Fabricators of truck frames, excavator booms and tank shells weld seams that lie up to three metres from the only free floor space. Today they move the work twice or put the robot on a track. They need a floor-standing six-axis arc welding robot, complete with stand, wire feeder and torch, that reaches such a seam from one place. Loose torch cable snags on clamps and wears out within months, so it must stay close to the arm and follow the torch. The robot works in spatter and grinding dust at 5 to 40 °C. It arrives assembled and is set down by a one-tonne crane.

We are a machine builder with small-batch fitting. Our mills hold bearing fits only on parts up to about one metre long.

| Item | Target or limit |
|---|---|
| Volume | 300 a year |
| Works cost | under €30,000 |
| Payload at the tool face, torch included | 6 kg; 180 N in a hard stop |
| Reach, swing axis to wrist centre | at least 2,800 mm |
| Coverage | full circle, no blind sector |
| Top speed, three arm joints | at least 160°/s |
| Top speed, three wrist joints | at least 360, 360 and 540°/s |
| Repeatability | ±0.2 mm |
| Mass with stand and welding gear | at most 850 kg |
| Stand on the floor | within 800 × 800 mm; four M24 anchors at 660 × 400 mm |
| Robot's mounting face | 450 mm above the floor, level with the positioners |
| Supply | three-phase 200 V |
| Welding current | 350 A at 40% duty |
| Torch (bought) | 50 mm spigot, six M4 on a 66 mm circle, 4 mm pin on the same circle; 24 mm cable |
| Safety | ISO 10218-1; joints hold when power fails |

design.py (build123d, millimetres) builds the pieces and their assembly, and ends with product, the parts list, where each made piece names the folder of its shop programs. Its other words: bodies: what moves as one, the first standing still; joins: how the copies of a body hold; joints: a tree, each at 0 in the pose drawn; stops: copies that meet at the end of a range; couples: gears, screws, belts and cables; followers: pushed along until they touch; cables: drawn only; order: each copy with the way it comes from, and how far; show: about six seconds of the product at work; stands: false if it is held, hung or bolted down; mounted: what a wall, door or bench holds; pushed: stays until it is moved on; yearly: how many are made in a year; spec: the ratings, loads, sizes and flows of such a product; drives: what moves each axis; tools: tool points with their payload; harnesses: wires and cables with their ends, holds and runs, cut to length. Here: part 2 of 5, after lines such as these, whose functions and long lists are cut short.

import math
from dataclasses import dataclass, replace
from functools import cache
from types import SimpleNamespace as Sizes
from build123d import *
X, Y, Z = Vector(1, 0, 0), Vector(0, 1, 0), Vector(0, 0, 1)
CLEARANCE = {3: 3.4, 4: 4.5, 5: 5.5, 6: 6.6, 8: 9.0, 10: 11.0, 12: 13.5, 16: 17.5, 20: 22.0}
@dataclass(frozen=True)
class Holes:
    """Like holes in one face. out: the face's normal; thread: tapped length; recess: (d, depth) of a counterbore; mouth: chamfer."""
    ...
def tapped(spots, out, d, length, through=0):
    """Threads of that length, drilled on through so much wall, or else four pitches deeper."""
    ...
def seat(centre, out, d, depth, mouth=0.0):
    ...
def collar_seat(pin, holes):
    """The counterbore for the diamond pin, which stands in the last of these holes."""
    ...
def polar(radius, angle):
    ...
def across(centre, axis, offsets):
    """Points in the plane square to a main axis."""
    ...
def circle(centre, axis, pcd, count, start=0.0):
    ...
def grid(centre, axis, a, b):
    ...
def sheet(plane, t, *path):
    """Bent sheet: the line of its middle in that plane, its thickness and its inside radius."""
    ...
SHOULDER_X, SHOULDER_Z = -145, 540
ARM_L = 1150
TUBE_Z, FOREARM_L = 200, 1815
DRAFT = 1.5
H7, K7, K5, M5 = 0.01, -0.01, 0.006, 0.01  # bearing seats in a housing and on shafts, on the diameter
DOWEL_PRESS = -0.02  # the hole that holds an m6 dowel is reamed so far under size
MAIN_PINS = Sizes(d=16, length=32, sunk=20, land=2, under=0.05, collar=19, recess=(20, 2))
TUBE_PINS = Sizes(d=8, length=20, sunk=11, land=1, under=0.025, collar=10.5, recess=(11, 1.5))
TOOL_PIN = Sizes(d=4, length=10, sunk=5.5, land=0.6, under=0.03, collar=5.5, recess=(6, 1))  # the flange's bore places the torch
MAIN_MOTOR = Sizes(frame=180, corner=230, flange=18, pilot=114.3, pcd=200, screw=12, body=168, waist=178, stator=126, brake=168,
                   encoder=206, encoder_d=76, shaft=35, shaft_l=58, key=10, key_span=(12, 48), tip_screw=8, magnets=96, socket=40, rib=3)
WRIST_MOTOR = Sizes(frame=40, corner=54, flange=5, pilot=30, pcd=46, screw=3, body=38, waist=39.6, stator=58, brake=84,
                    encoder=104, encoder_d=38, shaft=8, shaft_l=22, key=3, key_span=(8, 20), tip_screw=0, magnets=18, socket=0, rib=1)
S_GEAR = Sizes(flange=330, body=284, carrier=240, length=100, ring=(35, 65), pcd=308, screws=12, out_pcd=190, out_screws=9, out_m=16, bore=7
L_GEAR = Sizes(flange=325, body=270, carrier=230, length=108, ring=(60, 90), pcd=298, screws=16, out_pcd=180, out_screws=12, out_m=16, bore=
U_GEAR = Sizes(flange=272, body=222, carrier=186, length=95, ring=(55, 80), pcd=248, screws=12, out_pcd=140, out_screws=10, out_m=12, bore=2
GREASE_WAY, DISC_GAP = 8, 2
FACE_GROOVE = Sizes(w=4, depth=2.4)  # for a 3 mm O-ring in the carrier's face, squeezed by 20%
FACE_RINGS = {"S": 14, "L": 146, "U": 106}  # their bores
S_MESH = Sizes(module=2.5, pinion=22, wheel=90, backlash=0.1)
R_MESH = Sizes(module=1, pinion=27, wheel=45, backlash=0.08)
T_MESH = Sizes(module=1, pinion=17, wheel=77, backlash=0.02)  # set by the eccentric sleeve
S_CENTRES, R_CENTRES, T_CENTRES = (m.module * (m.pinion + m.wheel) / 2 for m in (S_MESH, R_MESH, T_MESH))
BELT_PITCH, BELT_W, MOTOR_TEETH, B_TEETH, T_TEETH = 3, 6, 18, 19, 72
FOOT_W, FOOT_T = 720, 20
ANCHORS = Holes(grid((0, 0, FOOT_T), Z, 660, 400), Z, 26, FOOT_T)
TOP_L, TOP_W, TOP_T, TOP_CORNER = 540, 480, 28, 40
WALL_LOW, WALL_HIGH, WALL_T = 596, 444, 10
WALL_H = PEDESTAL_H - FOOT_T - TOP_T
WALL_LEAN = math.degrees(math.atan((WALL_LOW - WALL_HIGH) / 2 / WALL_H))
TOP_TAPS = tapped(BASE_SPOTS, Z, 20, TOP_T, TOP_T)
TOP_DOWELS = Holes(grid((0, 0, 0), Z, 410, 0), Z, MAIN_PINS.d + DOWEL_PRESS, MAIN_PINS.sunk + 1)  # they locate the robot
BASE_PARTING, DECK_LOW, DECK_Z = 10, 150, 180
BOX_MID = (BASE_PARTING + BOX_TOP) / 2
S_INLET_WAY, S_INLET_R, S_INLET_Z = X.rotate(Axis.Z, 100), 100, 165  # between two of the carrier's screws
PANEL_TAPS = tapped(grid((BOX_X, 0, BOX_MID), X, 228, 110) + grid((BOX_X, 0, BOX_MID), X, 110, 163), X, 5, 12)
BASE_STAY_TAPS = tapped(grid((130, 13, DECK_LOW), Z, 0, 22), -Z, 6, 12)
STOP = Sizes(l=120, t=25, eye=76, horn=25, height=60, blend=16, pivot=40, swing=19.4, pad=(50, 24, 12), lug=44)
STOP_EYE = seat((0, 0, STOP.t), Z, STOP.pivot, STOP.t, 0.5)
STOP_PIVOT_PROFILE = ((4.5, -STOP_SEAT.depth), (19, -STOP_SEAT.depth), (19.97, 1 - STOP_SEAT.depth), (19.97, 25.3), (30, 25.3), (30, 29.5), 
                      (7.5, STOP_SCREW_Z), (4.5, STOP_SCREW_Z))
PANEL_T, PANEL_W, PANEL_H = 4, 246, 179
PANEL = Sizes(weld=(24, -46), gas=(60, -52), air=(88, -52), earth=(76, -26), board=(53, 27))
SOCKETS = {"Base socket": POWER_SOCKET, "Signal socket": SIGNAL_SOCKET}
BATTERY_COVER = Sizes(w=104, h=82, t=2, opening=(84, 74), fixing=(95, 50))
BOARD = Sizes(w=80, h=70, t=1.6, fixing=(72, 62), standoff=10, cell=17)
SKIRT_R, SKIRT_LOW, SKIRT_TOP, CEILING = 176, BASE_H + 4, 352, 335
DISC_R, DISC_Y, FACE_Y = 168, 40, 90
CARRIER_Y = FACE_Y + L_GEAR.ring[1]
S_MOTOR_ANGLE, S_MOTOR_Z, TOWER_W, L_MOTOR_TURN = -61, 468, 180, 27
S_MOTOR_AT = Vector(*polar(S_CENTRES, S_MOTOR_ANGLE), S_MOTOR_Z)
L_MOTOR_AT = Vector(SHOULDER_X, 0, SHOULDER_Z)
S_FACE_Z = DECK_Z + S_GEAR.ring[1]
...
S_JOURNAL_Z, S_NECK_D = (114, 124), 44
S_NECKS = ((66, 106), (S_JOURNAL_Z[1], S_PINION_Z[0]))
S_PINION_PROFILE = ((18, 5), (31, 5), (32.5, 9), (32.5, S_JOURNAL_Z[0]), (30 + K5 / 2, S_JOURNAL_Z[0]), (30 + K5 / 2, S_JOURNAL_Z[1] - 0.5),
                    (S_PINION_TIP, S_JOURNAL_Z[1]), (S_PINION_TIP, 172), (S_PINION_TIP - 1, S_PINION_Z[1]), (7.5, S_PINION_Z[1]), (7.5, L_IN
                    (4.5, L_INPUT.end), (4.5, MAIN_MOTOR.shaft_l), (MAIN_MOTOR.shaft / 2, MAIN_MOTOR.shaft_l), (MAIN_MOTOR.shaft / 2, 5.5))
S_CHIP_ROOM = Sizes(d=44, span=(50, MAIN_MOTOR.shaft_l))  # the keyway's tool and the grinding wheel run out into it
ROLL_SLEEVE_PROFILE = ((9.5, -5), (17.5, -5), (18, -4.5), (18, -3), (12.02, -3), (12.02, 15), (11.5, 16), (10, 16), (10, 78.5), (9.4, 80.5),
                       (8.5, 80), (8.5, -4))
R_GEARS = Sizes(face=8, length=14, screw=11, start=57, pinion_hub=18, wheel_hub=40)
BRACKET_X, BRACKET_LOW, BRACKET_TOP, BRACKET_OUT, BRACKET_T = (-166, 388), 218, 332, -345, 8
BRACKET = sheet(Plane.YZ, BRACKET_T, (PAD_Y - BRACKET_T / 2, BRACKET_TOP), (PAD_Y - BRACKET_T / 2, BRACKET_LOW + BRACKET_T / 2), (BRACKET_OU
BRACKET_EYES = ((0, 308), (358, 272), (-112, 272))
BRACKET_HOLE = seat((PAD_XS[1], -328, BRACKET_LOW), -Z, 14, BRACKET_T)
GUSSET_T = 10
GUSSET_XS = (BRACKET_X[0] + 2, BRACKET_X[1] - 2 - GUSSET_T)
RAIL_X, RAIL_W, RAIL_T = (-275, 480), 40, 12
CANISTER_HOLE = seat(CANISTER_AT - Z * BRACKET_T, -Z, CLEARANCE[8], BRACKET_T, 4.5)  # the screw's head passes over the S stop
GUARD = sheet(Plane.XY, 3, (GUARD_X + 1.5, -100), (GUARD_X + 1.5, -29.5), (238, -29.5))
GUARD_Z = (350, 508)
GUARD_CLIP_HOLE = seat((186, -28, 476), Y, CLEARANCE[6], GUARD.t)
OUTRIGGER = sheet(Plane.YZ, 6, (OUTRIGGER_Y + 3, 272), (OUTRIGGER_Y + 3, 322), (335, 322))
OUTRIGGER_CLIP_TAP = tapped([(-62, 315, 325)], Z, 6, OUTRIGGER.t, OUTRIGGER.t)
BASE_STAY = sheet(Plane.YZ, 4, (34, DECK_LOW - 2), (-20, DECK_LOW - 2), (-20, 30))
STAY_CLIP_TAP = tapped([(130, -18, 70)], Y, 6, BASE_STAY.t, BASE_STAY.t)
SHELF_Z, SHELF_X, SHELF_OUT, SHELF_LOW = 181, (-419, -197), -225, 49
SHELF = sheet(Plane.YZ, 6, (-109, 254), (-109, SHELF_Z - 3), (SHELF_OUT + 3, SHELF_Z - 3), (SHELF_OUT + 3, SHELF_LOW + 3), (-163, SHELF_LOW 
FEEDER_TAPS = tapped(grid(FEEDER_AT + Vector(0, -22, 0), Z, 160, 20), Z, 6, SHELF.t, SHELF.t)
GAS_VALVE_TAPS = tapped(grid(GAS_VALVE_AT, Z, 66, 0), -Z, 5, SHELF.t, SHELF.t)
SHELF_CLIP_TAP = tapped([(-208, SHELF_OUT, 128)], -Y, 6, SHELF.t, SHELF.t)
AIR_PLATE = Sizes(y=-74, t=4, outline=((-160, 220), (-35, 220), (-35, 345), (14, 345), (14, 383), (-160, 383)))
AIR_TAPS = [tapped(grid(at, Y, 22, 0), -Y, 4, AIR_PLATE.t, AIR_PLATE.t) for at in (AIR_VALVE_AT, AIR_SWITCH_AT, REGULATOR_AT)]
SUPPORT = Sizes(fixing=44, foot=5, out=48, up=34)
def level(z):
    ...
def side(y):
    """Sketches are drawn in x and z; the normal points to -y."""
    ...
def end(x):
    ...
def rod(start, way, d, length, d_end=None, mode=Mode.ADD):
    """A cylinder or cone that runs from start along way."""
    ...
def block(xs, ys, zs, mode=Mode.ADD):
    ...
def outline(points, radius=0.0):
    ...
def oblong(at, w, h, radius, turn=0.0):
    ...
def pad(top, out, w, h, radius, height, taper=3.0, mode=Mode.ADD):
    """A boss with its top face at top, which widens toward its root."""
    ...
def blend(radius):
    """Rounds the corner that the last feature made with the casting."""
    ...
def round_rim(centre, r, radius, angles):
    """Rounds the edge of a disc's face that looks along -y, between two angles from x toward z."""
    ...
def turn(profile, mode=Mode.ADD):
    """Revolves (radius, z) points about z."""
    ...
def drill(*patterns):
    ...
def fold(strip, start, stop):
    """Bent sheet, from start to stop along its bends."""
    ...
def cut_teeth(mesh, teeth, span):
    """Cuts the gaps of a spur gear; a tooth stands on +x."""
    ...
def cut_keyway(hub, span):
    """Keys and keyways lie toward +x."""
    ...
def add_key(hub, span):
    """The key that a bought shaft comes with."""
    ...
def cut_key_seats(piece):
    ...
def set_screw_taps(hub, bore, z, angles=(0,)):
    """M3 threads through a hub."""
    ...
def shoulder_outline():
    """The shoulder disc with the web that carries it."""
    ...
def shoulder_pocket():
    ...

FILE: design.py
@cache
def turret_skin():
    mx, my = S_MOTOR_AT.X, S_MOTOR_AT.Y
    with BuildPart() as skin:
        turn([(0, SKIRT_LOW), (SKIRT_R, SKIRT_LOW), (SKIRT_R, SKIRT_TOP - 4), (76, SKIRT_TOP + 2), (66, 368), (0, 372)])
        fillet(skin.edges().filter_by(GeomType.CIRCLE).filter_by_position(Axis.Z, SKIRT_TOP - 5, 369), 8)
        with BuildPart() as web:
            extrude(side(DISC_Y) * shoulder_outline(), DISC_Y - WEB_Y, taper=DRAFT)
            round_rim(L_MOTOR_AT + Y * DISC_Y, DISC_R, 5, (10, 170))
            rod(L_CASE_SEAT.spots[0], -Y, L_GEAR.flange + 3, FACE_Y - WEB_Y, L_GEAR.flange + 4)
            for face in BUFFER_SEATS:  # shoulders behind the buffers
                corners = [face.from_local_coords((x, 0, z)) for x, z in ((-35, 5), (35, 5), (10, -80), (-47, -80))]
                extrude(side(WEB_Y) * outline([(p.X, p.Z) for p in corners], 5), WEB_Y - BUFFER_BACK_Y, taper=DRAFT)
            rod(AXIS_CLIP_TAP.spots[0], Y, 22, DISC_Y - AXIS_CLIP_TAP.spots[0][1], 26)
        lug = side(0) * outline([(-226, 223), (-160, 223), (-160, 302), (-226, 292)], 6)  # meets the S stop
        for s in (1, -1):
            extrude(lug, s * STOP.lug / 2, taper=DRAFT)
        with BuildPart() as gusset:  # rim, shelf and pocket under the L motor
            rim = [(-306, 560), (-296, 490), (-266, 432), (-218, 335), (-150, 315), (-52, 315), (-52, 424), (-244, 424), (-279, 493), (-289, 560)]
            extrude(side(DISC_Y + 4) * outline(rim, 6), 134, taper=DRAFT)
            extrude(end(-330) * outline([(DISC_Y + 2, 556), (DISC_Y + 8, 570), (-100, 570), (-100, 395), (-62, 428)]), 300, mode=Mode.SUBTRACT)
            add(shoulder_pocket(), mode=Mode.SUBTRACT)
        extrude(side(DISC_Y + 2) * oblong((SHOULDER_X, SHOULDER_Z), 190, 190, 36, L_MOTOR_TURN), DISC_Y + 2, taper=3)
        blend(4)
        loft([side(y) * oblong((SHOULDER_X, z), w, h, 4) for y, z, w, h in ((DISC_Y, 665, 22, 74), (14, 640, 14, 24))], ruled=True)
        with BuildPart() as tower:  # carries the S motor
            extrude(side(my + TOWER_W / 2) * oblong((mx, 362), 186, 224, 12), TOWER_W, taper=1.1)
            block((-40, 180), (-230, 0), (S_MOTOR_Z, 500), Mode.SUBTRACT)
            for dx, w, deep in ((-61, 36, 58), (0, 62, 36), (61, 36, 58)):
                extrude(side(my - 91) * oblong((mx + dx, 384), w, 78, 10), -deep, taper=3, mode=Mode.SUBTRACT)
            extrude(side(my - 91) * oblong((mx - 36, 296), 86, 62, 10), -34, taper=3, mode=Mode.SUBTRACT)
        pad((PAD_XS[0], PAD_Y, PAD_Z), -Y, 34, 76, 14, 175, 2)
        blend(5)
        pad((PAD_XS[1], PAD_Y, PAD_Z), -Y, 34, 76, 14, 12, 2)
        pad(OUTRIGGER_AT, Y, 66, 30, 12, 34)
        blend(5)
        extrude(side(my + 90) * oblong((GUARD_X - 10, 400), 28, 92, 6), 72, taper=DRAFT)
        block((GUARD_X, GUARD_X + 10), (-110, -30), (352, 450), Mode.SUBTRACT)
        for x, w, top in ((-210, 26, 750), (-160, 38, 746)):  # zeroing lugs
            extrude(side(DISC_Y) * oblong((x, top - 40), w, 80, 6), -26, taper=DRAFT)
        extrude(side(DISC_Y) * oblong((-188, 703), 36, 40, 3), -26, taper=DRAFT)  # the saddle between them
    return skin.part


@cache
def turret_room():
    """Gear room over the S reducer, with the pinion's tunnel."""
    with BuildPart() as room:
        turn([(0, SKIRT_LOW - 10), (163, SKIRT_LOW - 10), (163, S_FACE_Z - 4), (138, S_FACE_Z - 4), (138, CEILING - 10), (128, CEILING), (34, CEILING), (34, 380), (0, 380)])
        rod(S_MOTOR_AT + Z * 10, -Z, 72, 190)
    return room.part


def shoulder_dish():
    """Grease room behind the L reducer, as cast."""
    with BuildPart() as dish:
        rod(L_MOTOR_AT + Y * (FACE_Y + 5), -Y, 264, 23, 260)
        rod(L_MOTOR_AT + Y * (FACE_Y - 18), -Y, 200, 40, 110)
    return dish.part


LUG_HOLE = seat((-160, DISC_Y + 26, 730), Y, 14, 26)
STOP_LUG_HOLE = seat((-206, -STOP.lug / 2, 250), -Y, 8.5, 12)
WEB_HOLES = Holes(((40, WEB_Y, 490), (-224, WEB_Y, 320)), Y, 8.5, WEB_Y - DISC_Y)  # for the shop's fixture
SKIRT_HOLES = Holes(across((0, 0, SKIRT_TOP), Z, [polar(S_GEAR.pcd / 2, a) for a in (5, 90, 120, 240)]), Z, 8.5, SKIRT_TOP - S_FACE_Z + 1)


def make_turret():
    with BuildPart() as turret:
        add(turret_skin())
        add([turret_room(), shoulder_dish()], mode=Mode.SUBTRACT)
        block((SKIRT_FLAT.x, SKIRT_R + 1), (-40, 40), (SKIRT_LOW, SKIRT_FLAT.z), Mode.SUBTRACT)
        for face in BUFFER_SEATS:
            extrude(face * oblong((0, 0), 90, BUFFER.w + 2, 0.5), 10, mode=Mode.SUBTRACT)
        drill(S_SKIRT_BORE, S_CASE_SEAT, S_CASE_TAPS, CENTRE_BEARING_SEAT, CENTRE_SEAL_SEAT, CENTRE_HOLE)
        drill(S_MOTOR_SEAT, S_SEAL_SEAT, S_BEARING_SEAT, S_MOTOR_TAPS, L_MOTOR_SEAT, L_SEAL_SEAT, L_SHAFT_HOLE, L_MOTOR_TAPS, L_CASE_SEAT, L_CASE_TAPS)
        drill(*BUFFER_TAPS, PAD_TAPS, GUARD_TAPS, OUTRIGGER_TAPS, AXIS_CLIP_TAP, L_LEAD_TAP)
        drill(L_VENT, S_VENT, LUG_HOLE, STOP_LUG_HOLE, TURRET_ZERO, WEB_HOLES, SKIRT_HOLES)
    return turret.part


def arm_outline(wall=0.0):
    """Two hubs that flow into a straight waist."""
    with BuildSketch() as shape:
        Circle(SHOULDER_R - wall)
        with Locations((ARM_L, 0)):
            Circle(ELBOW_R - wall)
        Rectangle(ARM_L, 2 * (ARM_HALF - wall), align=(Align.MIN, Align.CENTER))
        fillet(shape.vertices().filter_by_position(Axis.X, 20, 200), 520 + wall)
        fillet(shape.vertices().filter_by_position(Axis.X, 1000, ARM_L - 20), 600 + wall)
    return shape.sketch


def arm_beam(wall, radius):
    slope, face = math.degrees(math.atan((ARM_OUT - ARM_OUT_ELBOW) / ARM_L)), ARM_IN + wall
    with BuildPart() as inner:
        extrude(side(ARM_MID) * arm_outline(wall), 70, taper=2)
        with BuildSketch() as step:
            add(outline([(-200, 100), (-200, face), (ARM_STEP_XS[0], face), (ARM_STEP_XS[1], face - ARM_STEP), (ARM_L + 200, face - ARM_STEP), (ARM_L + 200, 100)]))
            fillet(step.vertices().filter_by_position(Axis.X, 0, ARM_L), 100)
        extrude(amount=200, both=True, mode=Mode.SUBTRACT)
        fillet(inner.edges(Select.NEW), radius)
    with BuildPart() as beam:
        extrude(side(ARM_MID) * arm_outline(wall), -90, taper=2)
        split(bisect_by=Plane((0, ARM_OUT - wall, 0), z_dir=(*polar(1, 90 - slope), 0)), keep=Keep.BOTTOM)
        fillet(beam.faces().sort_by(Axis.Y)[-1].edges(), radius - 8)
        add(inner.part)
    return beam.part


@cache
def arm_skin():
    with BuildPart() as skin:
        add(arm_beam(0, 34))
        for x, gear, pocket in ((0, L_GEAR, 218), (ARM_L, U_GEAR, 172)):
            rod((x, CARRIER_Y, 0), Y, gear.carrier + 20, 35, gear.carrier + 34)
            blend(6)
            rod((x, CARRIER_Y, 0), Y, gear.out_pcd - 40, 5, gear.out_pcd - 44, Mode.SUBTRACT)
            rod((x, HUB_FLOOR, 0), Y, pocket - 8, 4, pocket, Mode.SUBTRACT)
            rod((x, HUB_FLOOR + 4, 0), Y, pocket, 110, pocket + 24, Mode.SUBTRACT)
        dog = [side(y) * oblong(polar(DOG_R, DOG_ANGLE), BUFFER.l + grow, DOG_W + grow, 20 + grow / 2, DOG_ANGLE) for y, grow in ((DOG_Y, -1), (ARM_IN + 10, 1.6))]
        loft(dog, ruled=True)
        blend(6)
        for spot in ARM_ZEROS.spots:
            rod(spot, Y, 22, 14, 28)
            blend(3)
        rod(ARM_EARTH_TAP.spots[0], -Y, 20, 12, 26)
        blend(3)
        pad((HATCH.x, HATCH.y, 0), Y, HATCH.l, HATCH.w, 30, 20, 15)
        blend(6)
        rod(ARM_CLIP_TAPS.spots[0], -Y, 30, 16, 40)
        blend(6)
        rod(EYE_TAP.spots[0], -Y, EYE_BOSS, 16, EYE_BOSS + 4)
        blend(3)
        rod(ARM_EDGE_TAPS.spots[0], Z, 30, 14, 40)
        blend(6)
    return skin.part


@cache
def arm_room():
    """The hollow between the hubs, with its two round core holes, the hatch and the cable exit."""
    with BuildPart() as room:
        add(arm_beam(ARM_WALL, 34 - ARM_WALL))
        for x, d in ((0, 276), (ARM_L, 226)):
            rod((x, 150, 0), Y, d, 200, mode=Mode.SUBTRACT)
        block((90, ARM_L - 80), (150, 350), (-200, 200), Mode.INTERSECT)
        rod(*across(Y * (ARM_IN + ARM_WALL - 1), Y, [polar(DOG_R, DOG_ANGLE)]), Y, 124, 9, 96, Mode.SUBTRACT)  # the wall is thicker under the dog
        rod(Vector(EYE_TAP.spots[0]) - Y * EYE_TAP.depth, Y, EYE_BOSS, 6, 2 * EYE_BOSS - 10, Mode.SUBTRACT)
        for spot in ARM_HOLE_SPOTS:
            rod(spot - Y * 2, Y, ARM_HOLE_D, 30)
        extrude(side(HATCH.y + 4) * oblong((HATCH.x, 0), *HATCH.window, 24), 50)
        extrude(level(-ARM_HALF - 2) * oblong((ARM_EXIT_X, ARM_MID), *ARM_EXIT, 24), 30)
    return room.part


def make_lower_arm():
    with BuildPart() as arm:
        add(arm_skin())
        add(arm_room(), mode=Mode.SUBTRACT)
        split(bisect_by=end(ARM_DATUM_X))
        drill(ARM_DOWELS, *ARM_BOLTS, ARM_JACKS, ARM_GREASE, HATCH_TAPS, ARM_CLIP_TAPS, ARM_EDGE_TAPS, ARM_EARTH_TAP, EYE_TAP, ARM_ZEROS)
    return arm.part


def trefoil(share=0.0, inset=0.0):
    """The casing's three lobes in y and z, so far on their way to the round nose."""
    centres = [Vector(c) * (1 - share) + Vector(0, TUBE_Z) * share for c in LOBES]
    r, middle, blends = LOBE_R + (NOSE_R - 9 - LOBE_R) * share, sum(centres, Vector()) / 3, []
    for a, b, radius in zip(centres, centres[1:] + centres[:1], LOBE_BLENDS):
        out = (b - a).normalized().cross(Z)
        centre = (a + b) / 2 + out * math.copysign(math.sqrt((r + radius) ** 2 - (b - a).length ** 2 / 4), radius)
        first, last = (c + (centre - c) * ((r - inset) / (r + radius)) for c in (a, b))
        blends.append((first, centre - out * (radius + inset), last))
    with BuildSketch() as lobes:
        with BuildLine():
            for k, c in enumerate(centres):
                ThreePointArc(blends[k - 1][2], c + (c - middle).normalized() * (r - inset), blends[k][0])
                ThreePointArc(*blends[k])
        make_face()
    return lobes.sketch


def casing_barrel(rear, inset):
    extrude(end(CASING_NECK[0][0]) * trefoil(0, inset), rear - CASING_NECK[0][0], dir=X)
    loft([end(x) * trefoil(share, inset) for x, share in CASING_NECK])


def elbow_outline():
    with BuildSketch() as web:
        Circle(ELBOW_DISC_R)
        add(outline([(-110, 60), (-165, 128), (140, 128), (132, 30)], 8))
    return web.sketch


@cache
def casing_skin():
    with BuildPart() as skin:
        rod(NOSE_AT, X, 2 * NOSE_R, CASING_NECK[-1][0] - CASING_FRONT)
        fillet(skin.edges().sort_by(Axis.X)[-1], 2)
        casing_barrel(CASING_REAR, 0)
        extrude(side(ELBOW_DISC_Y) * elbow_outline(), ELBOW_DISC_Y - ELBOW_FACE_Y, taper=DRAFT)
        round_rim(Y * ELBOW_DISC_Y, ELBOW_DISC_R, 4, (155, 370))
        for angle in ELBOW_LUG_ANGLES:  # zeroing lugs
            extrude(side(ELBOW_DISC_Y) * oblong(polar(146, angle), 34, 24, 6, angle), -ELBOW_LUG_HOLES.depth, taper=DRAFT)
        extrude(side(ELBOW_DISC_Y) * oblong((0, 14), 140, 168, 22), ELBOW_DISC_Y - U_MOTOR_AT.Y - 3, taper=3)
        blend(5)
        pad(U_MOTOR_AT, -Y, 128, 128, 18, 4)
        pad((-245, FEEDER_PAD_TAPS.spots[0].Y, 225), -Y, 88, 56, 10, 52, 5)
        blend(4)
        pad((-95, AIR_PAD_TAPS.spots[0].Y, 236), -Y, 100, 28, 10, 22, 5)
        blend(6)
        rod(DRESS_TAPS.spots[0], Y, 28, 28, 36)
        blend(6)
        rod(FOREARM_CLIP_HOLE.spots[0], -Y, 16, 12, 20)
        blend(3)
    return skin.part


@cache
def casing_room():
    with BuildPart() as room:
        casing_barrel(112, CASING_WALL)
        loft([end(x) * trefoil(0, inset) for x, inset in ((112, CASING_WALL), (128, 22))], ruled=True)
        extrude(end(128) * trefoil(0, 22), CASING_REAR - 118, dir=X)
        rod(NOSE_AT - X * 10, X, 140, 50)
        rod((0, ELBOW_DISC_Y, 0), Y, 2 * ELBOW_DISC_R - 4, 60, 2 * ELBOW_DISC_R + 40, Mode.SUBTRACT)
        rod(Vector(FOREARM_CLIP_HOLE.spots[0]) - Y * FOREARM_CLIP_HOLE.depth, Y, 18, 10, 22, Mode.SUBTRACT)
    return room.part


def elbow_dish():
    """Grease room behind the U reducer, as cast."""
    with BuildPart() as dish:
        rod((0, ELBOW_FACE_Y + 20, 0), -Y, 217, 35, 213)
        rod((0, ELBOW_FACE_Y - 15, 0), -Y, 150, 35, 80)
    return dish.part


U_FLANGE_ROOM = seat((0, ELBOW_FACE_Y + 15, 0), Y, U_GEAR.flange + 12, 15)


def make_casing():
    with BuildPart() as casing:
        add(casing_skin())
        add([casing_room(), elbow_dish()], mode=Mode.SUBTRACT)
        drill(U_FLANGE_ROOM, U_CASE_SEAT, U_BLIND_TAPS, U_OPEN_TAPS, U_MOTOR_SEAT, U_SEAL_SEAT, U_SHAFT_HOLE, U_MOTOR_TAPS, U_DRAIN, U_VENT, ELBOW_LUG_HOLES,
              NOSE_TAPS, NOSE_DOWELS, collar_seat(TUBE_PINS, NOSE_DOWELS), REAR_TAPS, FEEDER_PAD_TAPS, AIR_PAD_TAPS, DRESS_TAPS, FOREARM_CLIP_HOLE)
    return casing.part


@cache
def tube_skin():
    with BuildPart() as skin:
        with BuildSketch() as half:
            add(outline([(0, 0), *TUBE_OUTLINE, (-TUBE_L, 0)]))
            fillet(half.vertices().filter_by_position(Axis.X, -890, -100), 40)
        revolve(half.sketch, Axis.X)
        for x in TUBE_PAD_XS:  # for the torch cable's clip and a user's cable holders
            pad((x, TUBE_PAD_TAPS.spots[0][1], 13), -Y, 20, 46, 9, 28, 5)
            blend(3)
    return skin.part


@cache
def tube_room():
    with BuildPart() as room:
        bore = [(10, 0), (10, 61), (-110, 61), (-162, 43), (-280, TUBE_BORE / 2), (-TUBE_L - 10, TUBE_BORE / 2), (-TUBE_L - 10, 0)]
        revolve(outline(bore), Axis.X)
    return room.part


def make_forearm_tube():
    with BuildPart() as tube:
        add(tube_skin())
        add(tube_room(), mode=Mode.SUBTRACT)
        for out in (Y, Z, -Y, -Z):
            flats, n = Plane((0, 0, 0), x_dir=X, z_dir=out), TUBE_NOTCH
            extrude(flats.offset(TUBE_SEAT_Z) * oblong((-TUBE_FLANGE - 5, 0), 10, 2 * NOSE_R, 1), 30, mode=Mode.SUBTRACT)
            extrude(flats.offset(n.z) * oblong((TUBE_FRONT_T - TUBE_L + n.l / 2, 0), n.l, n.w, n.r), 30, mode=Mode.SUBTRACT)
        drill(TUBE_REAR_HOLES, TUBE_REAR_DOWELS, TUBE_FRONT_HOLES, TUBE_FRONT_DOWELS, TUBE_PAD_TAPS)
    return tube.part


def housing_section(z, width, corner):
    """A rounded square whose top and bottom fall away from the parting."""
    half, lean = width / 2, width / 2 * math.tan(math.radians(2))
    with BuildSketch(level(z)) as section:
        add(outline([(0, -half), (half, lean - half), (half, half - lean), (0, half), (-half, half - lean), (-half, lean - half)]))
        fillet([v for v in section.vertices() if abs(v.X) > 1], corner)
    return section.sketch


@cache
def housing_skin():
    with BuildPart() as skin:
        loft([housing_section(*row) for row in HOUSING_ROWS], ruled=True)
        pad((WINDOW.x, 0, WINDOW.z), -X, WINDOW.w, WINDOW.l - 2, 8, 18, 5)
    return skin.part


@cache
def housing_room():
    with BuildPart() as room:
        rows = ((GEARCASE_END - 10, 119, 52), (110, 119, 52), (184, 120, 42), (196, 100, 46), (ROLL_L + 10, 100, 46))
        loft([housing_section(*row) for row in rows], ruled=True)
        for spot in HOUSING_TAPS.spots:  # screw bosses
            extrude(level(GEARCASE_END - 10) * oblong((spot.X * 1.2, spot.Y * 1.2), 40, 19, 8, math.degrees(math.atan2(spot.Y, spot.X))), 47, mode=Mode.SUBTRACT)
        extrude(end(WINDOW.x - 4) * oblong((0, WINDOW.z), *WINDOW.opening[::-1], 10), 30)
        rod(Vector(ROLL_CLIP_TAP.spots[0]) - X * ROLL_CLIP_TAP.depth, X, 16, 12, 22, Mode.SUBTRACT)
    return room.part


def make_roll_housing():
    with BuildPart() as housing:
        add(housing_skin())
        add(housing_room(), mode=Mode.SUBTRACT)
        drill(HOUSING_SEAT, HOUSING_TAPS, HOUSING_REAR_TAPS, HOUSING_DOWELS, collar_seat(TUBE_PINS, HOUSING_DOWELS), WINDOW_TAPS, ROLL_CLIP_TAP)
    return housing.part


def cheek_outline(root=FORK_ROOT_X):
    """The fork from the side, in x and z."""
    with BuildSketch() as cheek:
        with BuildLine():
            tip = polar(FORK_TIP_R, 92)
            Polyline(tip, (215, FORK_HALF), (root, FORK_HALF), (root, -FORK_HALF), (215, -FORK_HALF), (tip[0], -tip[1]))
            ThreePointArc(tip, (-FORK_TIP_R, 0), (tip[0], -tip[1]))
        make_face()
    return cheek.sketch


def belt_room_outline():
    with BuildSketch() as room:
        Circle(42)
        add(outline([(0, 38), (165, 38), (208, 45), (342, 45), (342, -45), (208, -45), (165, -38), (0, -38)], 9))
        fillet(room.vertices().filter_by_position(Axis.X, 12, 30), 20)
    return room.sketch


def ledge_outline():
    return oblong((275, 0), 134, 90, 9)

@cache
def fork_skin(stock=0.0):
    """stock: what the outer faces of the cheeks carry before they are milled."""
    wide = CHEEK_OUT + 2 + stock
    plan = [(-60, CHEEK_IN - 0.5), (85, CHEEK_IN - 0.5), (168, 52), (FORK_SLOT_X, 24)]
    with BuildPart() as skin:
        with BuildSketch() as top:
            half = [(FORK_ROOT_X + 1.5, wide), (-60, wide), *plan]
            add(outline(half + [(x, -y) for x, y in reversed(half)]))
            fillet(top.vertices().filter_by_position(Axis.X, 80, 200), 36)
        extrude(top.sketch, FORK_HALF + 1, taper=1.1)
        extrude(side(0) * cheek_outline(FORK_L), wide + 1 if stock else CHEEK_OUT, both=True, mode=Mode.INTERSECT)
        fillet([e for e in skin.edges() if e.center().X < FORK_SLOT_X + 5 and abs(e.center().Y) < CHEEK_IN + 2 and e.center().Z > FORK_HALF / 2 + 1], FORK_EDGE)
        mirror(about=Plane.XY)
        rod((FORK_ROOT_X, 0, 0), X, FORK_COLLAR_D, FORK_COLLAR_T)
        for spot in CHEEK_BOSS_TAPS.spots:
            rod(spot, -Z, 16, 4, 18)
            blend(1)
    return skin.part


@cache
def fork_room():
    """Room for the two motors, open to both covers."""
    with BuildPart() as room:
        block((FORK_SLOT_X + 9, FORK_ROOT_X - 4), (8 - LEDGE_Y, LEDGE_Y - 8), (7 - FORK_HALF, FORK_HALF - 7))
        fillet(room.edges(), 6)
        extrude(side(0) * oblong((275, 0), 128, 62, 8), CHEEK_OUT + 8, both=True)
        for s in (1, -1):
            extrude(side(s * (LEDGE_Y + 2.5)) * oblong((275, 0), 129, 85, 8), -s * 27)
    return room.part


def make_fork():
    with BuildPart() as fork:
        add(fork_skin())
        add(fork_room(), mode=Mode.SUBTRACT)
        for s in (1, -1):
            extrude(side(s * CHEEK_FLOOR) * belt_room_outline(), -s * 10, mode=Mode.SUBTRACT)
            extrude(side(s * LEDGE_Y) * ledge_outline(), -s * 20, mode=Mode.SUBTRACT)
        drill(*CHEEK_SEATS, *CHEEK_TAPS, *COVER_TAPS, *LEDGE_TAPS, FORK_SEAT, FORK_PORT, FORK_HOLES, FORK_ZERO, CHEEK_ZERO, CHEEK_BOSS_TAPS, FORK_FACE_TAP)
    return fork.part


@cache
def wrist_skin(stock=0.0):
    """A yoke: two lugs on the B axis carry the ring that the torch cable passes."""
    with BuildPart() as skin:
        with BuildSketch(side(0)) as lug:
            Circle(LUG_R)
            add(outline([(-38, 10), (38, 10), (24, 64), (-24, 64)], 6))
        extrude(lug.sketch, LUG_OUT + stock, both=True)
        block((-50, 50), (-LUG_IN, LUG_IN), (-50, 70), Mode.SUBTRACT)
        fillet([e for e in skin.edges() if abs(abs(e.center().Y) - LUG_IN) < 0.01], 4)
        with BuildPart() as ring:
            rod((0, 0, RING_LOW), Z, RING_D, RING_TOP - RING_LOW + stock)
            fillet(ring.edges().sort_by(Axis.Z)[0], 3)
        blend(1)
        with BuildPart() as bulge:
            rod((0, -T_CENTRES, RING_LOW + 4), Z, 30, 25)
            fillet(bulge.edges().sort_by(Axis.Z)[-1], 4)
    return skin.part


def make_wrist_body():
    with BuildPart() as body:
        add(wrist_skin())
        drill(BEND_SEAT, BEND_HOLES, DRIVER_HOLES, WRIST_ZERO, TRUNNION_SEAT, TRUNNION_TAPS, PINION_BORE, PINION_ROOM, ECCENTRIC_SPOT, ECCENTRIC_TAPS)
        drill(FLANGE_BEARING_SEAT, RING_GEAR_ROOM, RING_SEAL_SEAT, RING_BORE, RETAINER_TAPS, SWIVEL_TAP, T_GREASE, T_VENT)
    return body.part


# ---- Pedestal

def make_pedestal_foot():
    with BuildPart() as foot:
        extrude(oblong((0, 0), FOOT_W, FOOT_W, 10), FOOT_T)
        drill(ANCHORS, seat((0, 0, FOOT_T), Z, 400, FOOT_T))  # opening
    return foot.part


def pedestal_wall(less):
    """x along the lower edge, y up the slope, the outer face at z = 0."""
    slope = (WALL_H - WALL_T * math.sin(math.radians(WALL_LEAN))) / math.cos(math.radians(WALL_LEAN))
    low = WALL_LOW / 2 - less
    high = low - slope * math.sin(math.radians(WALL_LEAN))
    with BuildPart() as wall:
        extrude(outline([(-low, 0), (low, 0), (high, slope), (-high, slope)]), -WALL_T)
    return wall.part


def make_pedestal_side():
    return pedestal_wall(0)


def make_pedestal_end():
    return pedestal_wall(WALL_T / math.cos(math.radians(WALL_LEAN)))


TOP_OPENING = seat((0, 0, 0), Z, 200, TOP_T)


def top_outline():
    with BuildSketch() as plate:
        Rectangle(TOP_L, TOP_W)
        chamfer(plate.vertices(), TOP_CORNER)
        Circle(TOP_OPENING.d / 2, mode=Mode.SUBTRACT)
    return plate.sketch


def make_pedestal_top():
    with BuildPart() as top:
        extrude(top_outline(), -TOP_T)
        drill(TOP_TAPS, TOP_DOWELS, collar_seat(MAIN_PINS, TOP_DOWELS))
    return top.part


# ---- Sheet and plate

def panel_spots(at, fixing):
    return grid((*at, PANEL_T), Z, *fixing)


SOCKET_TAPS = [tapped(panel_spots(s.at, s.fixing), Z, 4, PANEL_T, PANEL_T) for s in SOCKETS.values()]
WELD_TAPS = tapped(panel_spots(PANEL.weld, (30, 30)), Z, 3, PANEL_T, PANEL_T)
UNION_HOLES = Holes(((*PANEL.gas, PANEL_T), (*PANEL.air, PANEL_T)), Z, 12.5, PANEL_T)
EARTH_HOLE = seat((*PANEL.earth, PANEL_T), Z, CLEARANCE[6], PANEL_T)  # left bare of paint all round
BATTERY_TAPS = tapped(panel_spots(PANEL.board, BATTERY_COVER.fixing), Z, 4, PANEL_T, PANEL_T)
STANDOFF_HOLES = Holes(grid((0, 0, BATTERY_COVER.t), Z, *BOARD.fixing), Z, 4.2, BATTERY_COVER.t)


def make_connector_panel():
    with BuildPart() as panel:
        extrude(oblong((0, 0), PANEL_W, PANEL_H, 6), PANEL_T)
        for s in SOCKETS.values():
            extrude(oblong(s.at, *s.cutout, 3), PANEL_T, mode=Mode.SUBTRACT)
        extrude(oblong(PANEL.board, *BATTERY_COVER.opening, 3), PANEL_T, mode=Mode.SUBTRACT)
        drill(Holes([(p.Y, p.Z - BOX_MID, PANEL_T) for p in PANEL_TAPS.spots], Z, 5.5, PANEL_T), seat((*PANEL.weld, PANEL_T), Z, 29, PANEL_T))
        drill(*SOCKET_TAPS, WELD_TAPS, BATTERY_TAPS, UNION_HOLES, EARTH_HOLE)
    return panel.part


def make_battery_cover():
    """Comes out with the board on its lead, so that the cell is changed with the sockets in place."""
    c = BATTERY_COVER
    with BuildPart() as cover:
        extrude(oblong((0, 0), c.w, c.h, 4), c.t)
        drill(Holes(grid((0, 0, c.t), Z, *c.fixing), Z, CLEARANCE[4], c.t), STANDOFF_HOLES)
    return cover.part


def make_battery_board():
    with BuildPart() as board:
        block((-BOARD.w / 2, BOARD.w / 2), (-BOARD.h / 2, BOARD.h / 2), (0, BOARD.t))
        drill(Holes(grid((0, 0, BOARD.t), Z, *BOARD.fixing) + grid((0, BOARD.cell, BOARD.t), Z, 17, 0), Z, 3.2, BOARD.t))
    return board.part


def make_base_stay():
    with BuildPart() as stay:
        fold(BASE_STAY, 112, 148)
        drill(BASE_STAY_TAPS.passing(BASE_STAY.t), STAY_CLIP_TAP)
    return stay.part


def make_cable_guard():
    with BuildPart() as guard:
        fold(GUARD, *GUARD_Z)
        extrude(side(-20) * outline([(216, GUARD_Z[1]), (238, 436), (238, GUARD_Z[1])]), 20, mode=Mode.SUBTRACT)
        drill(GUARD_TAPS.passing(GUARD.t), GUARD_CLIP_HOLE)
    return guard.part


def make_cable_outrigger():
    with BuildPart() as outrigger:
        fold(OUTRIGGER, -78, -12)
        drill(OUTRIGGER_TAPS.passing(OUTRIGGER.t), OUTRIGGER_CLIP_TAP)
    return outrigger.part


ENCODER_GUARD = sheet(Plane.YZ, 2, (-78, -1), (-47, -1), (-47, -43), (47, -43), (47, -1), (78, -1))
MOTOR_BACK_TAPS = tapped(grid((0, 0, -MAIN_MOTOR.brake), Z, 0, 132), -Z, 6, 9, 9)


def make_encoder_guard():
    with BuildPart() as guard:
        fold(ENCODER_GUARD, -48, 48)
        drill(MOTOR_BACK_TAPS.passing(ENCODER_GUARD.t, (0, 0, MAIN_MOTOR.brake)))
    return guard.part


def make_transport_bracket():
    with BuildPart() as bracket:
        fold(BRACKET, *BRACKET_X)
        drill(PAD_TAPS.passing(BRACKET_T), Holes(across((0, PAD_Y, 0), Y, BRACKET_EYES), Y, 22, BRACKET_T), BRACKET_HOLE, CANISTER_HOLE)
    return bracket.part


GUSSET_W, GUSSET_H = PAD_Y - BRACKET_T - BRACKET_OUT, BRACKET_TOP + 4 - BRACKET_LOW - BRACKET_T
GUSSET_OUTLINE = ((14, 0), (GUSSET_W, 0), (GUSSET_W, GUSSET_H - 36), (GUSSET_W - 50, GUSSET_H), (0, GUSSET_H), (0, 14))
SHACKLE_HOLE = seat((72, 78, GUSSET_T), Z, 18, GUSSET_T)
GUSSET_TAP = tapped([(14, GUSSET_H, GUSSET_T / 2)], Y, 5, 12)


def make_bracket_gusset():
    with BuildPart() as gusset:
        extrude(outline(GUSSET_OUTLINE), GUSSET_T)
        drill(GUSSET_TAP, SHACKLE_HOLE)
    return gusset.part


RAIL_HOLES = Holes([(x + GUSSET_T / 2, 0, RAIL_T) for x in GUSSET_XS], Z, 5.5, RAIL_T, recess=(10, 6))


def make_conduit_rail():
    with BuildPart() as rail:
        block(RAIL_X, (-RAIL_W / 2, RAIL_W / 2), (0, RAIL_T))
        drill(RAIL_HOLES)
    return rail.part


HATCH_CLIP_HOLE = seat((90, -20, HATCH.t), Z, CLEARANCE[6], HATCH.t)


def make_arm_hatch():
    """The harness dips in through the slot, and leaves it by the gate in its side when the hatch comes off."""
    with BuildPart() as hatch:
        extrude(oblong((0, 0), HATCH.l, HATCH.w, 30), HATCH.t)
        extrude(oblong(HATCH.slot_at, *HATCH.slot, 25), HATCH.t, mode=Mode.SUBTRACT)
        block([HATCH.slot_at[0] + s * HATCH.gate / 2 for s in (-1, 1)], (0, HATCH.w), (0, HATCH.t), Mode.SUBTRACT)
        drill(Holes([(p.X - HATCH.x, p.Z, HATCH.t) for p in HATCH_TAPS.spots], Z, 5.5, HATCH.t), HATCH_CLIP_HOLE)
    return hatch.part


def make_mitre_shim():
    with BuildPart() as shim:
        tube(MITRE_SHIM.bore, MITRE_SHIM.d, (0, MITRE_SHIM.t))
        drill(Holes(across((0, 0, MITRE_SHIM.t), Z, TRUNNION_OFFSETS), Z, CLEARANCE[3], MITRE_SHIM.t))
    return shim.part


ELBOW_CLIP_TAP = tapped([(20, 22, REAR_COVER_T)], Z, 6, REAR_COVER_T, REAR_COVER_T)


def rear_taps(upper):
    """The screws above or below the seam, which runs through the grommet."""
    return replace(REAR_TAPS, spots=tuple(p for p in REAR_TAPS.spots if (p.Z > GROMMET_AT[1]) == upper))


def rear_half(upper):
    with BuildPart() as half:
        with BuildSketch():
            add(trefoil(0, 2))
            add(oblong((20, 40), 44, 112, 8))  # carries the harness clip
        extrude(amount=REAR_COVER_T)
        split(bisect_by=Plane((*GROMMET_AT, 0), z_dir=Y if upper else -Y).offset(REAR_SEAM / 2))
        drill(Holes([(p.Y, p.Z, REAR_COVER_T) for p in rear_taps(upper).spots], Z, 5.5, REAR_COVER_T))
        drill(seat((*GROMMET_AT, REAR_COVER_T), Z, GROMMET_D, REAR_COVER_T), *[ELBOW_CLIP_TAP] * (not upper))
    return half.part


def make_harness_plate():
    """Goes on before the harness, which is laid into its half of the grommet's hole."""
    return rear_half(upper=False)


def make_casing_cover():
    """Closes over the grommet once the wrist's plugs are mated, and comes off with them in place."""
    return rear_half(upper=True)


def make_feeder_bracket():
    with BuildPart() as bracket:
        fold(SHELF, *SHELF_X)
        block((SHELF_X[0], -292), (-122, -100), (SHELF_Z - 8, 260), Mode.SUBTRACT)
        block((-298, -292), (-128, -100), (SHELF_Z - 8, 260), Mode.SUBTRACT)
        drill(FEEDER_PAD_TAPS.passing(SHELF.t), FEEDER_TAPS, GAS_VALVE_TAPS, SHELF_CLIP_TAP)
    return bracket.part


def make_air_plate():
    with BuildPart() as plate:
        extrude(side(AIR_PLATE.y) * outline(AIR_PLATE.outline, 3), AIR_PLATE.t)
        drill(AIR_PAD_TAPS.passing(AIR_PLATE.t), *AIR_TAPS)
    return plate.part


SUPPORT_TAPS = tapped(grid((4, -14, WINDOW.t), Z, SUPPORT.fixing, 0), Z, 5, WINDOW.t, WINDOW.t)


def make_support_plate():
    with BuildPart() as plate:
        extrude(oblong((0, 0), WINDOW.l, WINDOW.w, 5), WINDOW.t)
        drill(Holes([(p.Z - WINDOW.z, p.Y, WINDOW.t) for p in WINDOW_TAPS.spots], Z, 5.5, WINDOW.t), SUPPORT_TAPS)
    return plate.part


PLATE_MOTOR_TAPS = tapped(circle((0, 0, 0), Z, WRIST_MOTOR.pcd, 4, 45), -Z, 3, MOTOR_PLATE.t, MOTOR_PLATE.t)


def make_motor_plate():
    """Its slots set the belt's tension."""
    with BuildPart() as plate:
        with BuildSketch():
            RectangleRounded(MOTOR_PLATE.w, MOTOR_PLATE.l, 4)
            Circle(WRIST_MOTOR.pilot / 2 + 0.15, mode=Mode.SUBTRACT)
            with GridLocations(*MOTOR_PLATE.fixing, 2, 2):
                SlotCenterToCenter(MOTOR_PLATE.slot, 4.5, mode=Mode.SUBTRACT)
        extrude(amount=MOTOR_PLATE.t)
        drill(PLATE_MOTOR_TAPS)
    return plate.part


# ---- Milled and turned pieces

COVER_HOLES = Holes(across((0, 0, COVER_T), Z, COVER_SPOTS), Z, 3.4, COVER_T, recess=(6, 4))
COVER_EDGE = 3


def cover_outline():
    with BuildSketch() as cover:
        add(cheek_outline())
        fillet(cover.vertices().group_by(Axis.X)[-1], 14)
    return cover.sketch


def make_fork_cover():
    with BuildPart() as cover:
        extrude(cover_outline(), COVER_T, dir=Z)
        fillet(cover.faces().sort_by(Axis.Z)[-1].edges(), COVER_EDGE)
        extrude(belt_room_outline(), COVER_T - COVER_SKIN, dir=Z, mode=Mode.SUBTRACT)
        drill(COVER_HOLES)
    return cover.part


CABLE_TUBE_HOLES = CABLE_TUBE_TAPS.passing(5)


def make_cable_tube():
    with BuildPart() as sleeve:
        turn(CABLE_TUBE_PROFILE)
        tube(CABLE_TUBE_GROOVE.d, S_GEAR.bore, CABLE_TUBE_GROOVE.span, Mode.SUBTRACT)
        drill(CABLE_TUBE_HOLES)
    return sleeve.part


def make_s_pinion():
    with BuildPart() as pinion:
        turn(S_PINION_PROFILE)
        for span in S_NECKS:
            tube(S_NECK_D, 70, span, Mode.SUBTRACT)
        tube(MAIN_MOTOR.shaft - 1, S_CHIP_ROOM.d, S_CHIP_ROOM.span, Mode.SUBTRACT)
        cut_keyway(MAIN_MOTOR, (0, S_CHIP_ROOM.span[0]))
        cut_teeth(S_MESH, S_MESH.pinion, S_PINION_Z)
    return pinion.part


def make_roll_gearcase():
    with BuildPart() as case:
        turn(GEARCASE_PROFILE)
        drill(*GEARCASE_ROOMS, *GEARCASE_PORTS, SLEEVE_SEAL_SEAT, GEARCASE_TAPS, R_MOTOR_TAPS, GEARCASE_HOLES, R_GREASE, R_VENT, GEARCASE_ZERO)
    return case.part


def make_fork_adapter():
    with BuildPart() as adapter:
        turn(ADAPTER_PROFILE)
        drill(ADAPTER_HOLES, ADAPTER_TAPS, ADAPTER_ZERO)
    return adapter.part


def make_roll_sleeve():
    """Keeps the wrist's cables off the R reducer's running shaft, and carries the gear room's rear seal."""
    with BuildPart() as sleeve:
        turn(ROLL_SLEEVE_PROFILE)
    return sleeve.part


def roll_gear_profile(teeth, hub, bore):
    tip, g = R_MESH.module * (teeth / 2 + 1), R_GEARS
    return ((bore / 2, 0), (tip, 0), (tip, g.face), (hub / 2, g.face), (hub / 2, g.length - 0.3), (hub / 2 - 0.3, g.length), (bore / 2 + 0.3, g.length),
            (bore / 2, g.length - 0.3))


R_PINION_TAPS = set_screw_taps(R_GEARS.pinion_hub, WRIST_MOTOR.shaft, R_GEARS.screw)
R_WHEEL_TAPS = set_screw_taps(R_GEARS.wheel_hub, ROLL_UNIT.shaft, R_GEARS.screw)


def make_r_pinion():
    with BuildPart() as pinion:
        turn(roll_gear_profile(R_MESH.pinion, R_GEARS.pinion_hub, WRIST_MOTOR.shaft))
        cut_teeth(R_MESH, R_MESH.pinion, (0, R_GEARS.face))
        cut_keyway(WRIST_MOTOR, (0, R_GEARS.length))
        drill(*R_PINION_TAPS)
    return pinion.part


def make_r_wheel():
    with BuildPart() as wheel:
        turn(roll_gear_profile(R_MESH.wheel, R_GEARS.wheel_hub, ROLL_UNIT.shaft))
        cut_teeth(R_MESH, R_MESH.wheel, (0, R_GEARS.face))
        cut_keyway(ROLL_UNIT, (0, R_GEARS.length))
        drill(*R_WHEEL_TAPS)
    return wheel.part


def make_cross_shaft():
    with BuildPart() as shaft:
        turn(CROSS_SHAFT_PROFILE)
        cut_key_seats("Cross shaft")
    return shaft.part


def make_cheek_ring():
    with BuildPart() as ring:
        turn(CHEEK_RING_PROFILE)
        drill(CHEEK_RING_HOLES)
    return ring.part


def make_eccentric_sleeve():
    """Origin on the bearings' axis."""
    e = ECCENTRIC
    with BuildPart() as sleeve:
        turn(ECCENTRIC_PROFILE)
        rod((e.throw, 0, 0), Z, e.d - e.play, 2 * e.span[1], mode=Mode.INTERSECT)
        block((e.throw + e.flat, e.d), (-10, 10), e.flat_span, Mode.SUBTRACT)
    return sleeve.part


def make_pinion_spacer():
    with BuildPart() as spacer:
        turn(SPACER_PROFILE)
    return spacer.part


def lever_outline():
    with BuildSketch() as lever:
        with Locations((-STOP.l / 2, 0)):
            SlotCenterToCenter(STOP.l, STOP.horn)
        Circle(STOP.eye / 2)
        fillet(lever.vertices().filter_by_position(Axis.X, -STOP.eye / 2, -1), STOP.blend)
    return lever.sketch.face()


def make_stop_lever():
    with BuildPart() as lever:
        extrude(lever_outline(), STOP.t, dir=Z)
        rod((-STOP.l, 0, STOP.t), Z, STOP.horn, STOP.height - STOP.t)
        drill(STOP_EYE)
    return lever.part


def make_stop_pivot():
    with BuildPart() as pivot:
        turn(STOP_PIVOT_PROFILE)
    return pivot.part


def make_trunnion():
    with BuildPart() as trunnion:
        turn(TRUNNION_PROFILE)
        drill(TRUNNION_HOLES)
    return trunnion.part


def make_t_pinion():
    with BuildPart() as pinion:
        turn(T_PINION_PROFILE)
        cut_key_seats("T pinion")
        cut_teeth(T_MESH, T_MESH.pinion, PINION_Z)
    return pinion.part


def make_ring_gear():
    with BuildPart() as gear:
        turn(RING_GEAR_PROFILE)
        cut_teeth(T_MESH, T_MESH.wheel, RING_GEAR_Z)
        drill(RING_GEAR_HOLES)
    return gear.part


def make_tool_flange():
    with BuildPart() as flange:
        turn(FLANGE_PROFILE)
        drill(FLANGE_GEAR_TAPS, TOOL_TAPS, TOOL_DOWEL, collar_seat(TOOL_PIN, TOOL_DOWEL), FLANGE_ZERO)
    return flange.part


def make_bearing_retainer():
    with BuildPart() as retainer:
        turn(RETAINER_PROFILE)
        drill(RETAINER_HOLES, RETAINER_ZERO)
    return retainer.part


# ---- Bought: servo motors

def tube(bore, outside, span, mode=Mode.ADD):
    turn([(bore / 2, span[0]), (outside / 2, span[0]), (outside / 2, span[1]), (bore / 2, span[1])], mode)


def make_ring(bore, outside, span):
    with BuildPart() as ring:
        tube(bore, outside, span)
    return ring.part


def motor_holes(m):
    return Holes(circle((0, 0, -m.flange), Z, m.pcd, 4, 45), -Z, CLEARANCE[m.screw], m.flange)


def motor_sockets(m):
    """Mouths of the power and the encoder socket, and the way they face."""
    if m.socket:
        return (Vector(m.body / 2 + 18, 0, -m.stator), Vector(m.encoder_d / 2 + 12, 0, -(m.brake + m.encoder) / 2)), X
    return (Vector(24, 6, -68), Vector(24, 6, -94)), Y


def brake_span(m):
    return -m.brake + (m.brake - m.stator) * 0.25, -m.stator - 3

def make_motor_stator(m):
    with BuildPart() as stator:
        for width, corner, start, stop in ((m.frame, m.corner, 0, m.flange), (m.body - 2 * m.rib, m.waist - 2 * m.rib, m.flange, m.stator), (m.body, m.waist, m.stator, m.brake)):
            with BuildSketch(level(-stop)):
                Rectangle(width, width)
                Circle(corner / 2, mode=Mode.INTERSECT)
            extrude(amount=stop - start)
        rod((0, 0, 0), Z, m.pilot - 0.03, 3 if m.socket else 2.5)
        (mouth, _), way = motor_sockets(m)
        if m.socket:
            half = m.socket / 2 + 8
            block((m.body / 2 - 4, m.body / 2 + 6), (-half, half), (mouth.Z - half, mouth.Z + half))
            rod(mouth, -way, m.socket, 14)
            with BuildSketch(level(-m.stator)):  # ribs along the stator
                with PolarLocations(m.body / 2 - 4, 4), GridLocations(1, m.body / 3, 1, 2):
                    RectangleRounded(7.6, 6, 1.5)
            extrude(amount=m.stator - m.flange)
            for spot in circle((0, 0, -m.brake), Z, m.waist - 22, 4, 45):  # heads of the tie bolts
                rod(spot, Z, 14, 8, mode=Mode.SUBTRACT)
                rod(spot + Z * 2, Z, 10, 6)
        else:
            block((18, 29), (-6, mouth.Y), (mouth.Z - 7, mouth.Z + 7))
        rod((0, 0, 4), -Z, m.shaft + 0.1, m.brake + 4, mode=Mode.SUBTRACT)
        rod((0, 0, -m.flange - 6), -Z, m.magnets + 1.5, m.stator - m.flange - 14, mode=Mode.SUBTRACT)
        low, high = brake_span(m)
        rod((0, 0, low), Z, m.body * 0.7, high - low, mode=Mode.SUBTRACT)
        drill(motor_holes(m), *[MOTOR_BACK_TAPS] * (m is MAIN_MOTOR))
    return stator.part


def tip_tap(m):
    return tapped([(0, 0, m.shaft_l)], Z, m.tip_screw, 3 * m.tip_screw)


def make_motor_rotor(m):
    """Shaft with its magnets, brake disc and code disc."""
    with BuildPart() as rotor:
        rod((0, 0, m.shaft_l), -Z, m.shaft - 0.02, m.shaft_l + m.brake + 8)
        chamfer(rotor.edges().sort_by(Axis.Z)[-1], 0.4)
        rod((0, 0, -m.flange - 6.2), -Z, m.magnets, m.stator - m.flange - 14.4)
        rod((0, 0, brake_span(m)[1] - 0.2), -Z, m.body * 0.6, 3)
        rod((0, 0, -m.brake - 6), -Z, m.encoder_d * 0.6, 2)
        add_key(m, m.key_span)
        if m.tip_screw:
            drill(tip_tap(m))
    return rotor.part


def make_motor_brake(m):
    """Coil, springs and armature of the holding brake."""
    low, high = brake_span(m)
    return make_ring(m.shaft + 4, m.body * 0.7, (low, high - 3.4))


def make_motor_encoder(m):
    with BuildPart() as encoder:
        rod((0, 0, -m.brake), -Z, m.encoder_d, m.encoder - m.brake)
        fillet(encoder.edges().sort_by(Axis.Z)[0], 3)
        (_, mouth), way = motor_sockets(m)
        if m.socket:
            rod(mouth, -way, 17, 16)
            rod((0, 0, -m.brake), -Z, m.encoder_d + 10, 5)
        else:
            block((16, 29), (-6, mouth.Y), (mouth.Z - 7, mouth.Z + 7))
        rod((0, 0, -m.brake), -Z, m.encoder_d * 0.7, 10, mode=Mode.SUBTRACT)
    return encoder.part


POWER_PLUGS = {40: Sizes(nut=46, body=38, exit=Vector(46, 0, 54)), 23: Sizes(nut=34, body=28, exit=Vector(38, 0, 52))}  # by the socket's thread
ENCODER_PLUG_L = 40


def make_power_plug(m):
    """Angled round plug."""
    p = POWER_PLUGS[m.socket]
    with BuildPart() as plug:
        rod((0, 0, -10), Z, p.nut, 26)
        rod((0, 0, 16), Z, p.body, p.exit.Z - 16)
        with Locations((0, 0, p.exit.Z)):
            Sphere(p.body / 2 + 1.5)
        rod(p.exit, -X, p.body - 6, p.exit.X, p.body - 1)
        rod((0, 0, -10), Z, m.socket, 10, mode=Mode.SUBTRACT)
    return plug.part


def make_encoder_plug():
    with BuildPart() as plug:
        turn([(8.5, -8), (11, -8), (11, 10), (9, 12), (9, 28), (6, ENCODER_PLUG_L), (0, ENCODER_PLUG_L), (0, 0), (8.5, 0)])
    return plug.part


# ---- Bought: reducers

def case_holes(g):
    return Holes(circle((0, 0, g.ring[0]), Z, g.pcd, g.screws, 180 / g.screws), -Z, CLEARANCE[12], g.ring[1] - g.ring[0])


def carrier_taps(g):
    return tapped(circle((0, 0, 0), Z, g.out_pcd, g.out_screws), -Z, g.out_m, 24, 26)


def carrier_dowels(g):
    return Holes(circle((0, 0, 0), Z, g.out_pcd, 2, 180 / g.out_screws), -Z, MAIN_PINS.d + DOWEL_PRESS, MAIN_PINS.sunk + 1)


def bearing_spans(g):
    return (30, 44), (g.length - 26, g.length - 12)


def make_reducer_case(g):
    """Pin ring with its flange and the groove for the O-ring."""
    r, (first, second) = g.carrier / 2, bearing_spans(g)
    with BuildPart() as case:
        tube(g.carrier + 20, g.body - 0.04, (8, g.length))
        tube(g.body - 4, g.flange, g.ring)
        tube(g.carrier + 4, g.carrier + 22, (first[1], second[0]))
        tube(g.body - 4.8, g.body + 2, (g.ring[1] + 6, g.ring[1] + 10), Mode.SUBTRACT)
        drill(case_holes(g))
    return case.part


def face_ring_at(axis):
    """The middle of the O-ring round the ways by which grease enters the carrier's face."""
    return S_INLET_WAY * S_INLET_R if axis == "S" else Vector()


def make_reducer_carrier(axis, g):
    """Output flange, with the cranks and the two cycloid discs inside."""
    first, second = bearing_spans(g)
    gap = (first[1] + second[0] - DISC_GAP) / 2
    inlets = [face_ring_at(axis)] if g is S_GEAR else circle((0, 0, 0), Z, g.cranks, 3)
    with BuildPart() as groove:
        tube(FACE_RINGS[axis] - 1, FACE_RINGS[axis] - 1 + 2 * FACE_GROOVE.w, (0, FACE_GROOVE.depth))
    with BuildPart() as carrier:
        rod((0, 0, 0), Z, g.carrier - 0.04, g.length)
        chamfer(carrier.edges().sort_by(Axis.Z)[0], 0.5)
        for span in (first, second):
            tube(g.carrier - 18, g.carrier + 2, span, Mode.SUBTRACT)
        tube(g.cranks - 2 * GREASE_WAY, g.carrier + 2, (gap, gap + DISC_GAP), Mode.SUBTRACT)
        drill(Holes(inlets, -Z, GREASE_WAY, gap + 1), Holes(circle((0, 0, g.length), Z, g.cranks, 3, 60), Z, GREASE_WAY, g.length - gap - 1))
        add(Pos(face_ring_at(axis)) * groove.part, mode=Mode.SUBTRACT)
        if g is S_GEAR:
            drill(seat((0, 0, 0), -Z, g.bore, g.length, 1), seat((0, 0, g.length), Z, 85.1, 10), CABLE_TUBE_TAPS)
        else:
            drill(seat((0, 0, g.length), Z, g.bore, 54), carrier_dowels(g), collar_seat(MAIN_PINS, carrier_dowels(g)))
        drill(carrier_taps(g))
    return carrier.part


def make_main_bearing(g):
    return make_ring(g.carrier - 17.9, g.carrier + 20, (0, 14))


LIP_GRIP = 1.3  # the free lip of a reducer's big seal stands so far inside its shaft


def make_seal(bore, outside, width, grip=0.0):
    """Radial shaft seal; its lip lies on the shaft."""
    a, b = bore / 2, outside / 2
    t = min(2, (b - a) / 4)
    with BuildPart() as seal:
        turn([(a + t / 2, 0), (b, 0), (b, width), (b - t, width), (b - t, t), (a + 1.5 * t, t), (a + 1.25 * t, width - t / 2), (a - grip, width - t / 2),
              (a - grip, width - 1.25 * t)])
    return seal.part


def make_input_gear(gear, m):
    with BuildPart() as shaft:
        turn([(m.shaft / 2, 8), (gear.hub / 2, 8), (gear.hub / 2, gear.hub_end - 3), (gear.hub / 2 - 2, gear.hub_end), (gear.stem / 2, gear.hub_end),
              (gear.stem / 2, gear.end), (CLEARANCE[m.tip_screw] / 2, gear.end), (CLEARANCE[m.tip_screw] / 2, m.shaft_l), (m.shaft / 2, m.shaft_l)])
        cut_keyway(m, (8, m.shaft_l - 8))
    return shaft.part


def make_centre_gear():
    tip, top = S_MESH.module * (S_MESH.wheel / 2 + 1), CEILING - DECK_Z
    with BuildPart() as gear:
        turn([(36.5, 90.1), (42.5, 90.1), (42.5, 124), (96, 124), (96, 118), (tip, 118), (tip, 140), (96, 140), (96, 134), (46, 134), (46, top),
              (42.5 + K5 / 2, top), (42.5 + K5 / 2, top + 12), (36.5, top + 12)])
        cut_teeth(S_MESH, S_MESH.wheel, (118, 140))
    return gear.part


ROLL_OUT_TAPS = tapped(circle((0, 0, ROLL_UNIT.out), Z, ROLL_UNIT.out_pcd, 8), -Z, 4, 10)
ROLL_RING_HOLES = GEARCASE_TAPS.passing(ROLL_UNIT.face - ROLL_UNIT.ring)


def make_roll_flexspline():
    u = ROLL_UNIT
    with BuildPart() as ring:
        tube(u.shaft + 0.1, u.ring_d, (u.ring, u.face))
        tube(u.shaft + 0.1, u.pilot - 0.03, (u.face, u.face + 4))
        tube(48, 51, (u.out + 11, u.ring))
        drill(ROLL_RING_HOLES)
    return ring.part


def make_roll_spline():
    u = ROLL_UNIT
    with BuildPart() as ring:
        tube(u.shaft + 0.1, u.out_d - 0.03, (u.out, u.ring - 0.1))
        tube(u.shaft, 51.1, (u.out + 10.9, u.ring), Mode.SUBTRACT)
        drill(ROLL_OUT_TAPS)
    return ring.part


def make_roll_generator():
    u = ROLL_UNIT
    with BuildPart() as shaft:
        tube(u.bore, u.shaft - 0.02, (u.out + 1, u.end))
        tube(u.bore, 47.6, (u.out + 11.1, u.ring - 0.2))
        add_key(u, (R_GEARS.start + 1, u.end))
    return shaft.part


BEND_OUT_TAPS = tapped(across((0, BEND_UNIT.out, 0), Y, BEND_OFFSETS), -Y, 4, 9, 10)
BEND_RING_HOLES = CHEEK_TAPS[0].passing(BEND_UNIT.flange)


def make_bend_spline():
    with BuildPart() as ring:
        rod((0, CHEEK_FLOOR, 0), Y, BEND_UNIT.flange_d, BEND_UNIT.flange)
        rod((0, CHEEK_FLOOR, 0), -Y, CHEEK_BORE - 0.03, 6.5)
        rod((0, CHEEK_FLOOR, 0), -Y, 52, 12)
        rod((0, CHEEK_FLOOR - 2, 0), -Y, 45.1, 12, mode=Mode.SUBTRACT)
        drill(BEND_RING_HOLES, seat((0, CHEEK_FLOOR + BEND_UNIT.flange, 0), Y, BEND_UNIT.shoulder + 0.1, 10))
    return ring.part


def make_bend_flexspline():
    with BuildPart() as cup:
        rod((0, BEND_UNIT.out, 0), Y, BEND_UNIT.out_d - 0.03, 17.3)
        rod((0, 57.9, 0), Y, 52.1, 8, mode=Mode.SUBTRACT)
        rod((0, 57, 0), Y, 45, 10.8)
        rod((0, 58, 0), Y, 42, 12, mode=Mode.SUBTRACT)
        drill(BEND_OUT_TAPS)
    return cup.part


def make_bend_generator():
    """z runs outward along the B axis."""
    with BuildPart() as shaft:
        rod((0, 0, 58.2), Z, 41.6, 9.6)
        rod((0, 0, PULLEY_Y), -Z, BEND_UNIT.shoulder, 10)
        rod((0, 0, PULLEY_Y), Z, BEND_UNIT.shaft - 0.02, B_SHAFT_END - PULLEY_Y)
        add_key(BEND_UNIT, (PULLEY_Y, B_SHAFT_END))
        drill(B_SHAFT_TAP)
    return shaft.part


# ---- Bought: machine parts

def pulley_r(teeth):
    return teeth * BELT_PITCH / (2 * math.pi) - 0.38  # HTD 3M


PULLEY_HUBS = {MOTOR_TEETH: WRIST_MOTOR, B_TEETH: BEND_UNIT, T_TEETH: T_PULLEY}
PULLEY_TAPS = {MOTOR_TEETH: set_screw_taps(18, WRIST_MOTOR.shaft, -3.5), B_TEETH: [], T_TEETH: set_screw_taps(2 * pulley_r(T_TEETH), T_PULLEY.shaft, PULLEY_SCREW)}


def make_pulley(teeth):
    r = pulley_r(teeth)
    with BuildPart() as pulley:
        with BuildSketch():
            Circle(r)
            with PolarLocations(r - 0.3, teeth):
                Circle(0.9, mode=Mode.SUBTRACT)
        extrude(amount=PULLEY_W)
        rod((0, 0, 0 if teeth == MOTOR_TEETH else PULLEY_W - 0.8), Z, 2 * r + 4, 0.8)  # a pair's flanges guide the belt from opposite sides
        if teeth == MOTOR_TEETH:
            rod((0, 0, 0), -Z, 18, 7)
        elif teeth == B_TEETH:
            drill(B_PULLEY_RECESS)
        else:
            tube(*T_PULLEY.recess, (0, T_PULLEY.recess_depth), Mode.SUBTRACT)
            drill(seat((0, 0, 0), -Z, T_PULLEY.recess[1], CROSS_SHOULDER - PULLEY_Y))
        drill(seat((0, 0, PULLEY_W), Z, PULLEY_HUBS[teeth].shaft, 20), *PULLEY_TAPS[teeth])
        cut_keyway(PULLEY_HUBS[teeth], (-7, PULLEY_W))
    return pulley.part
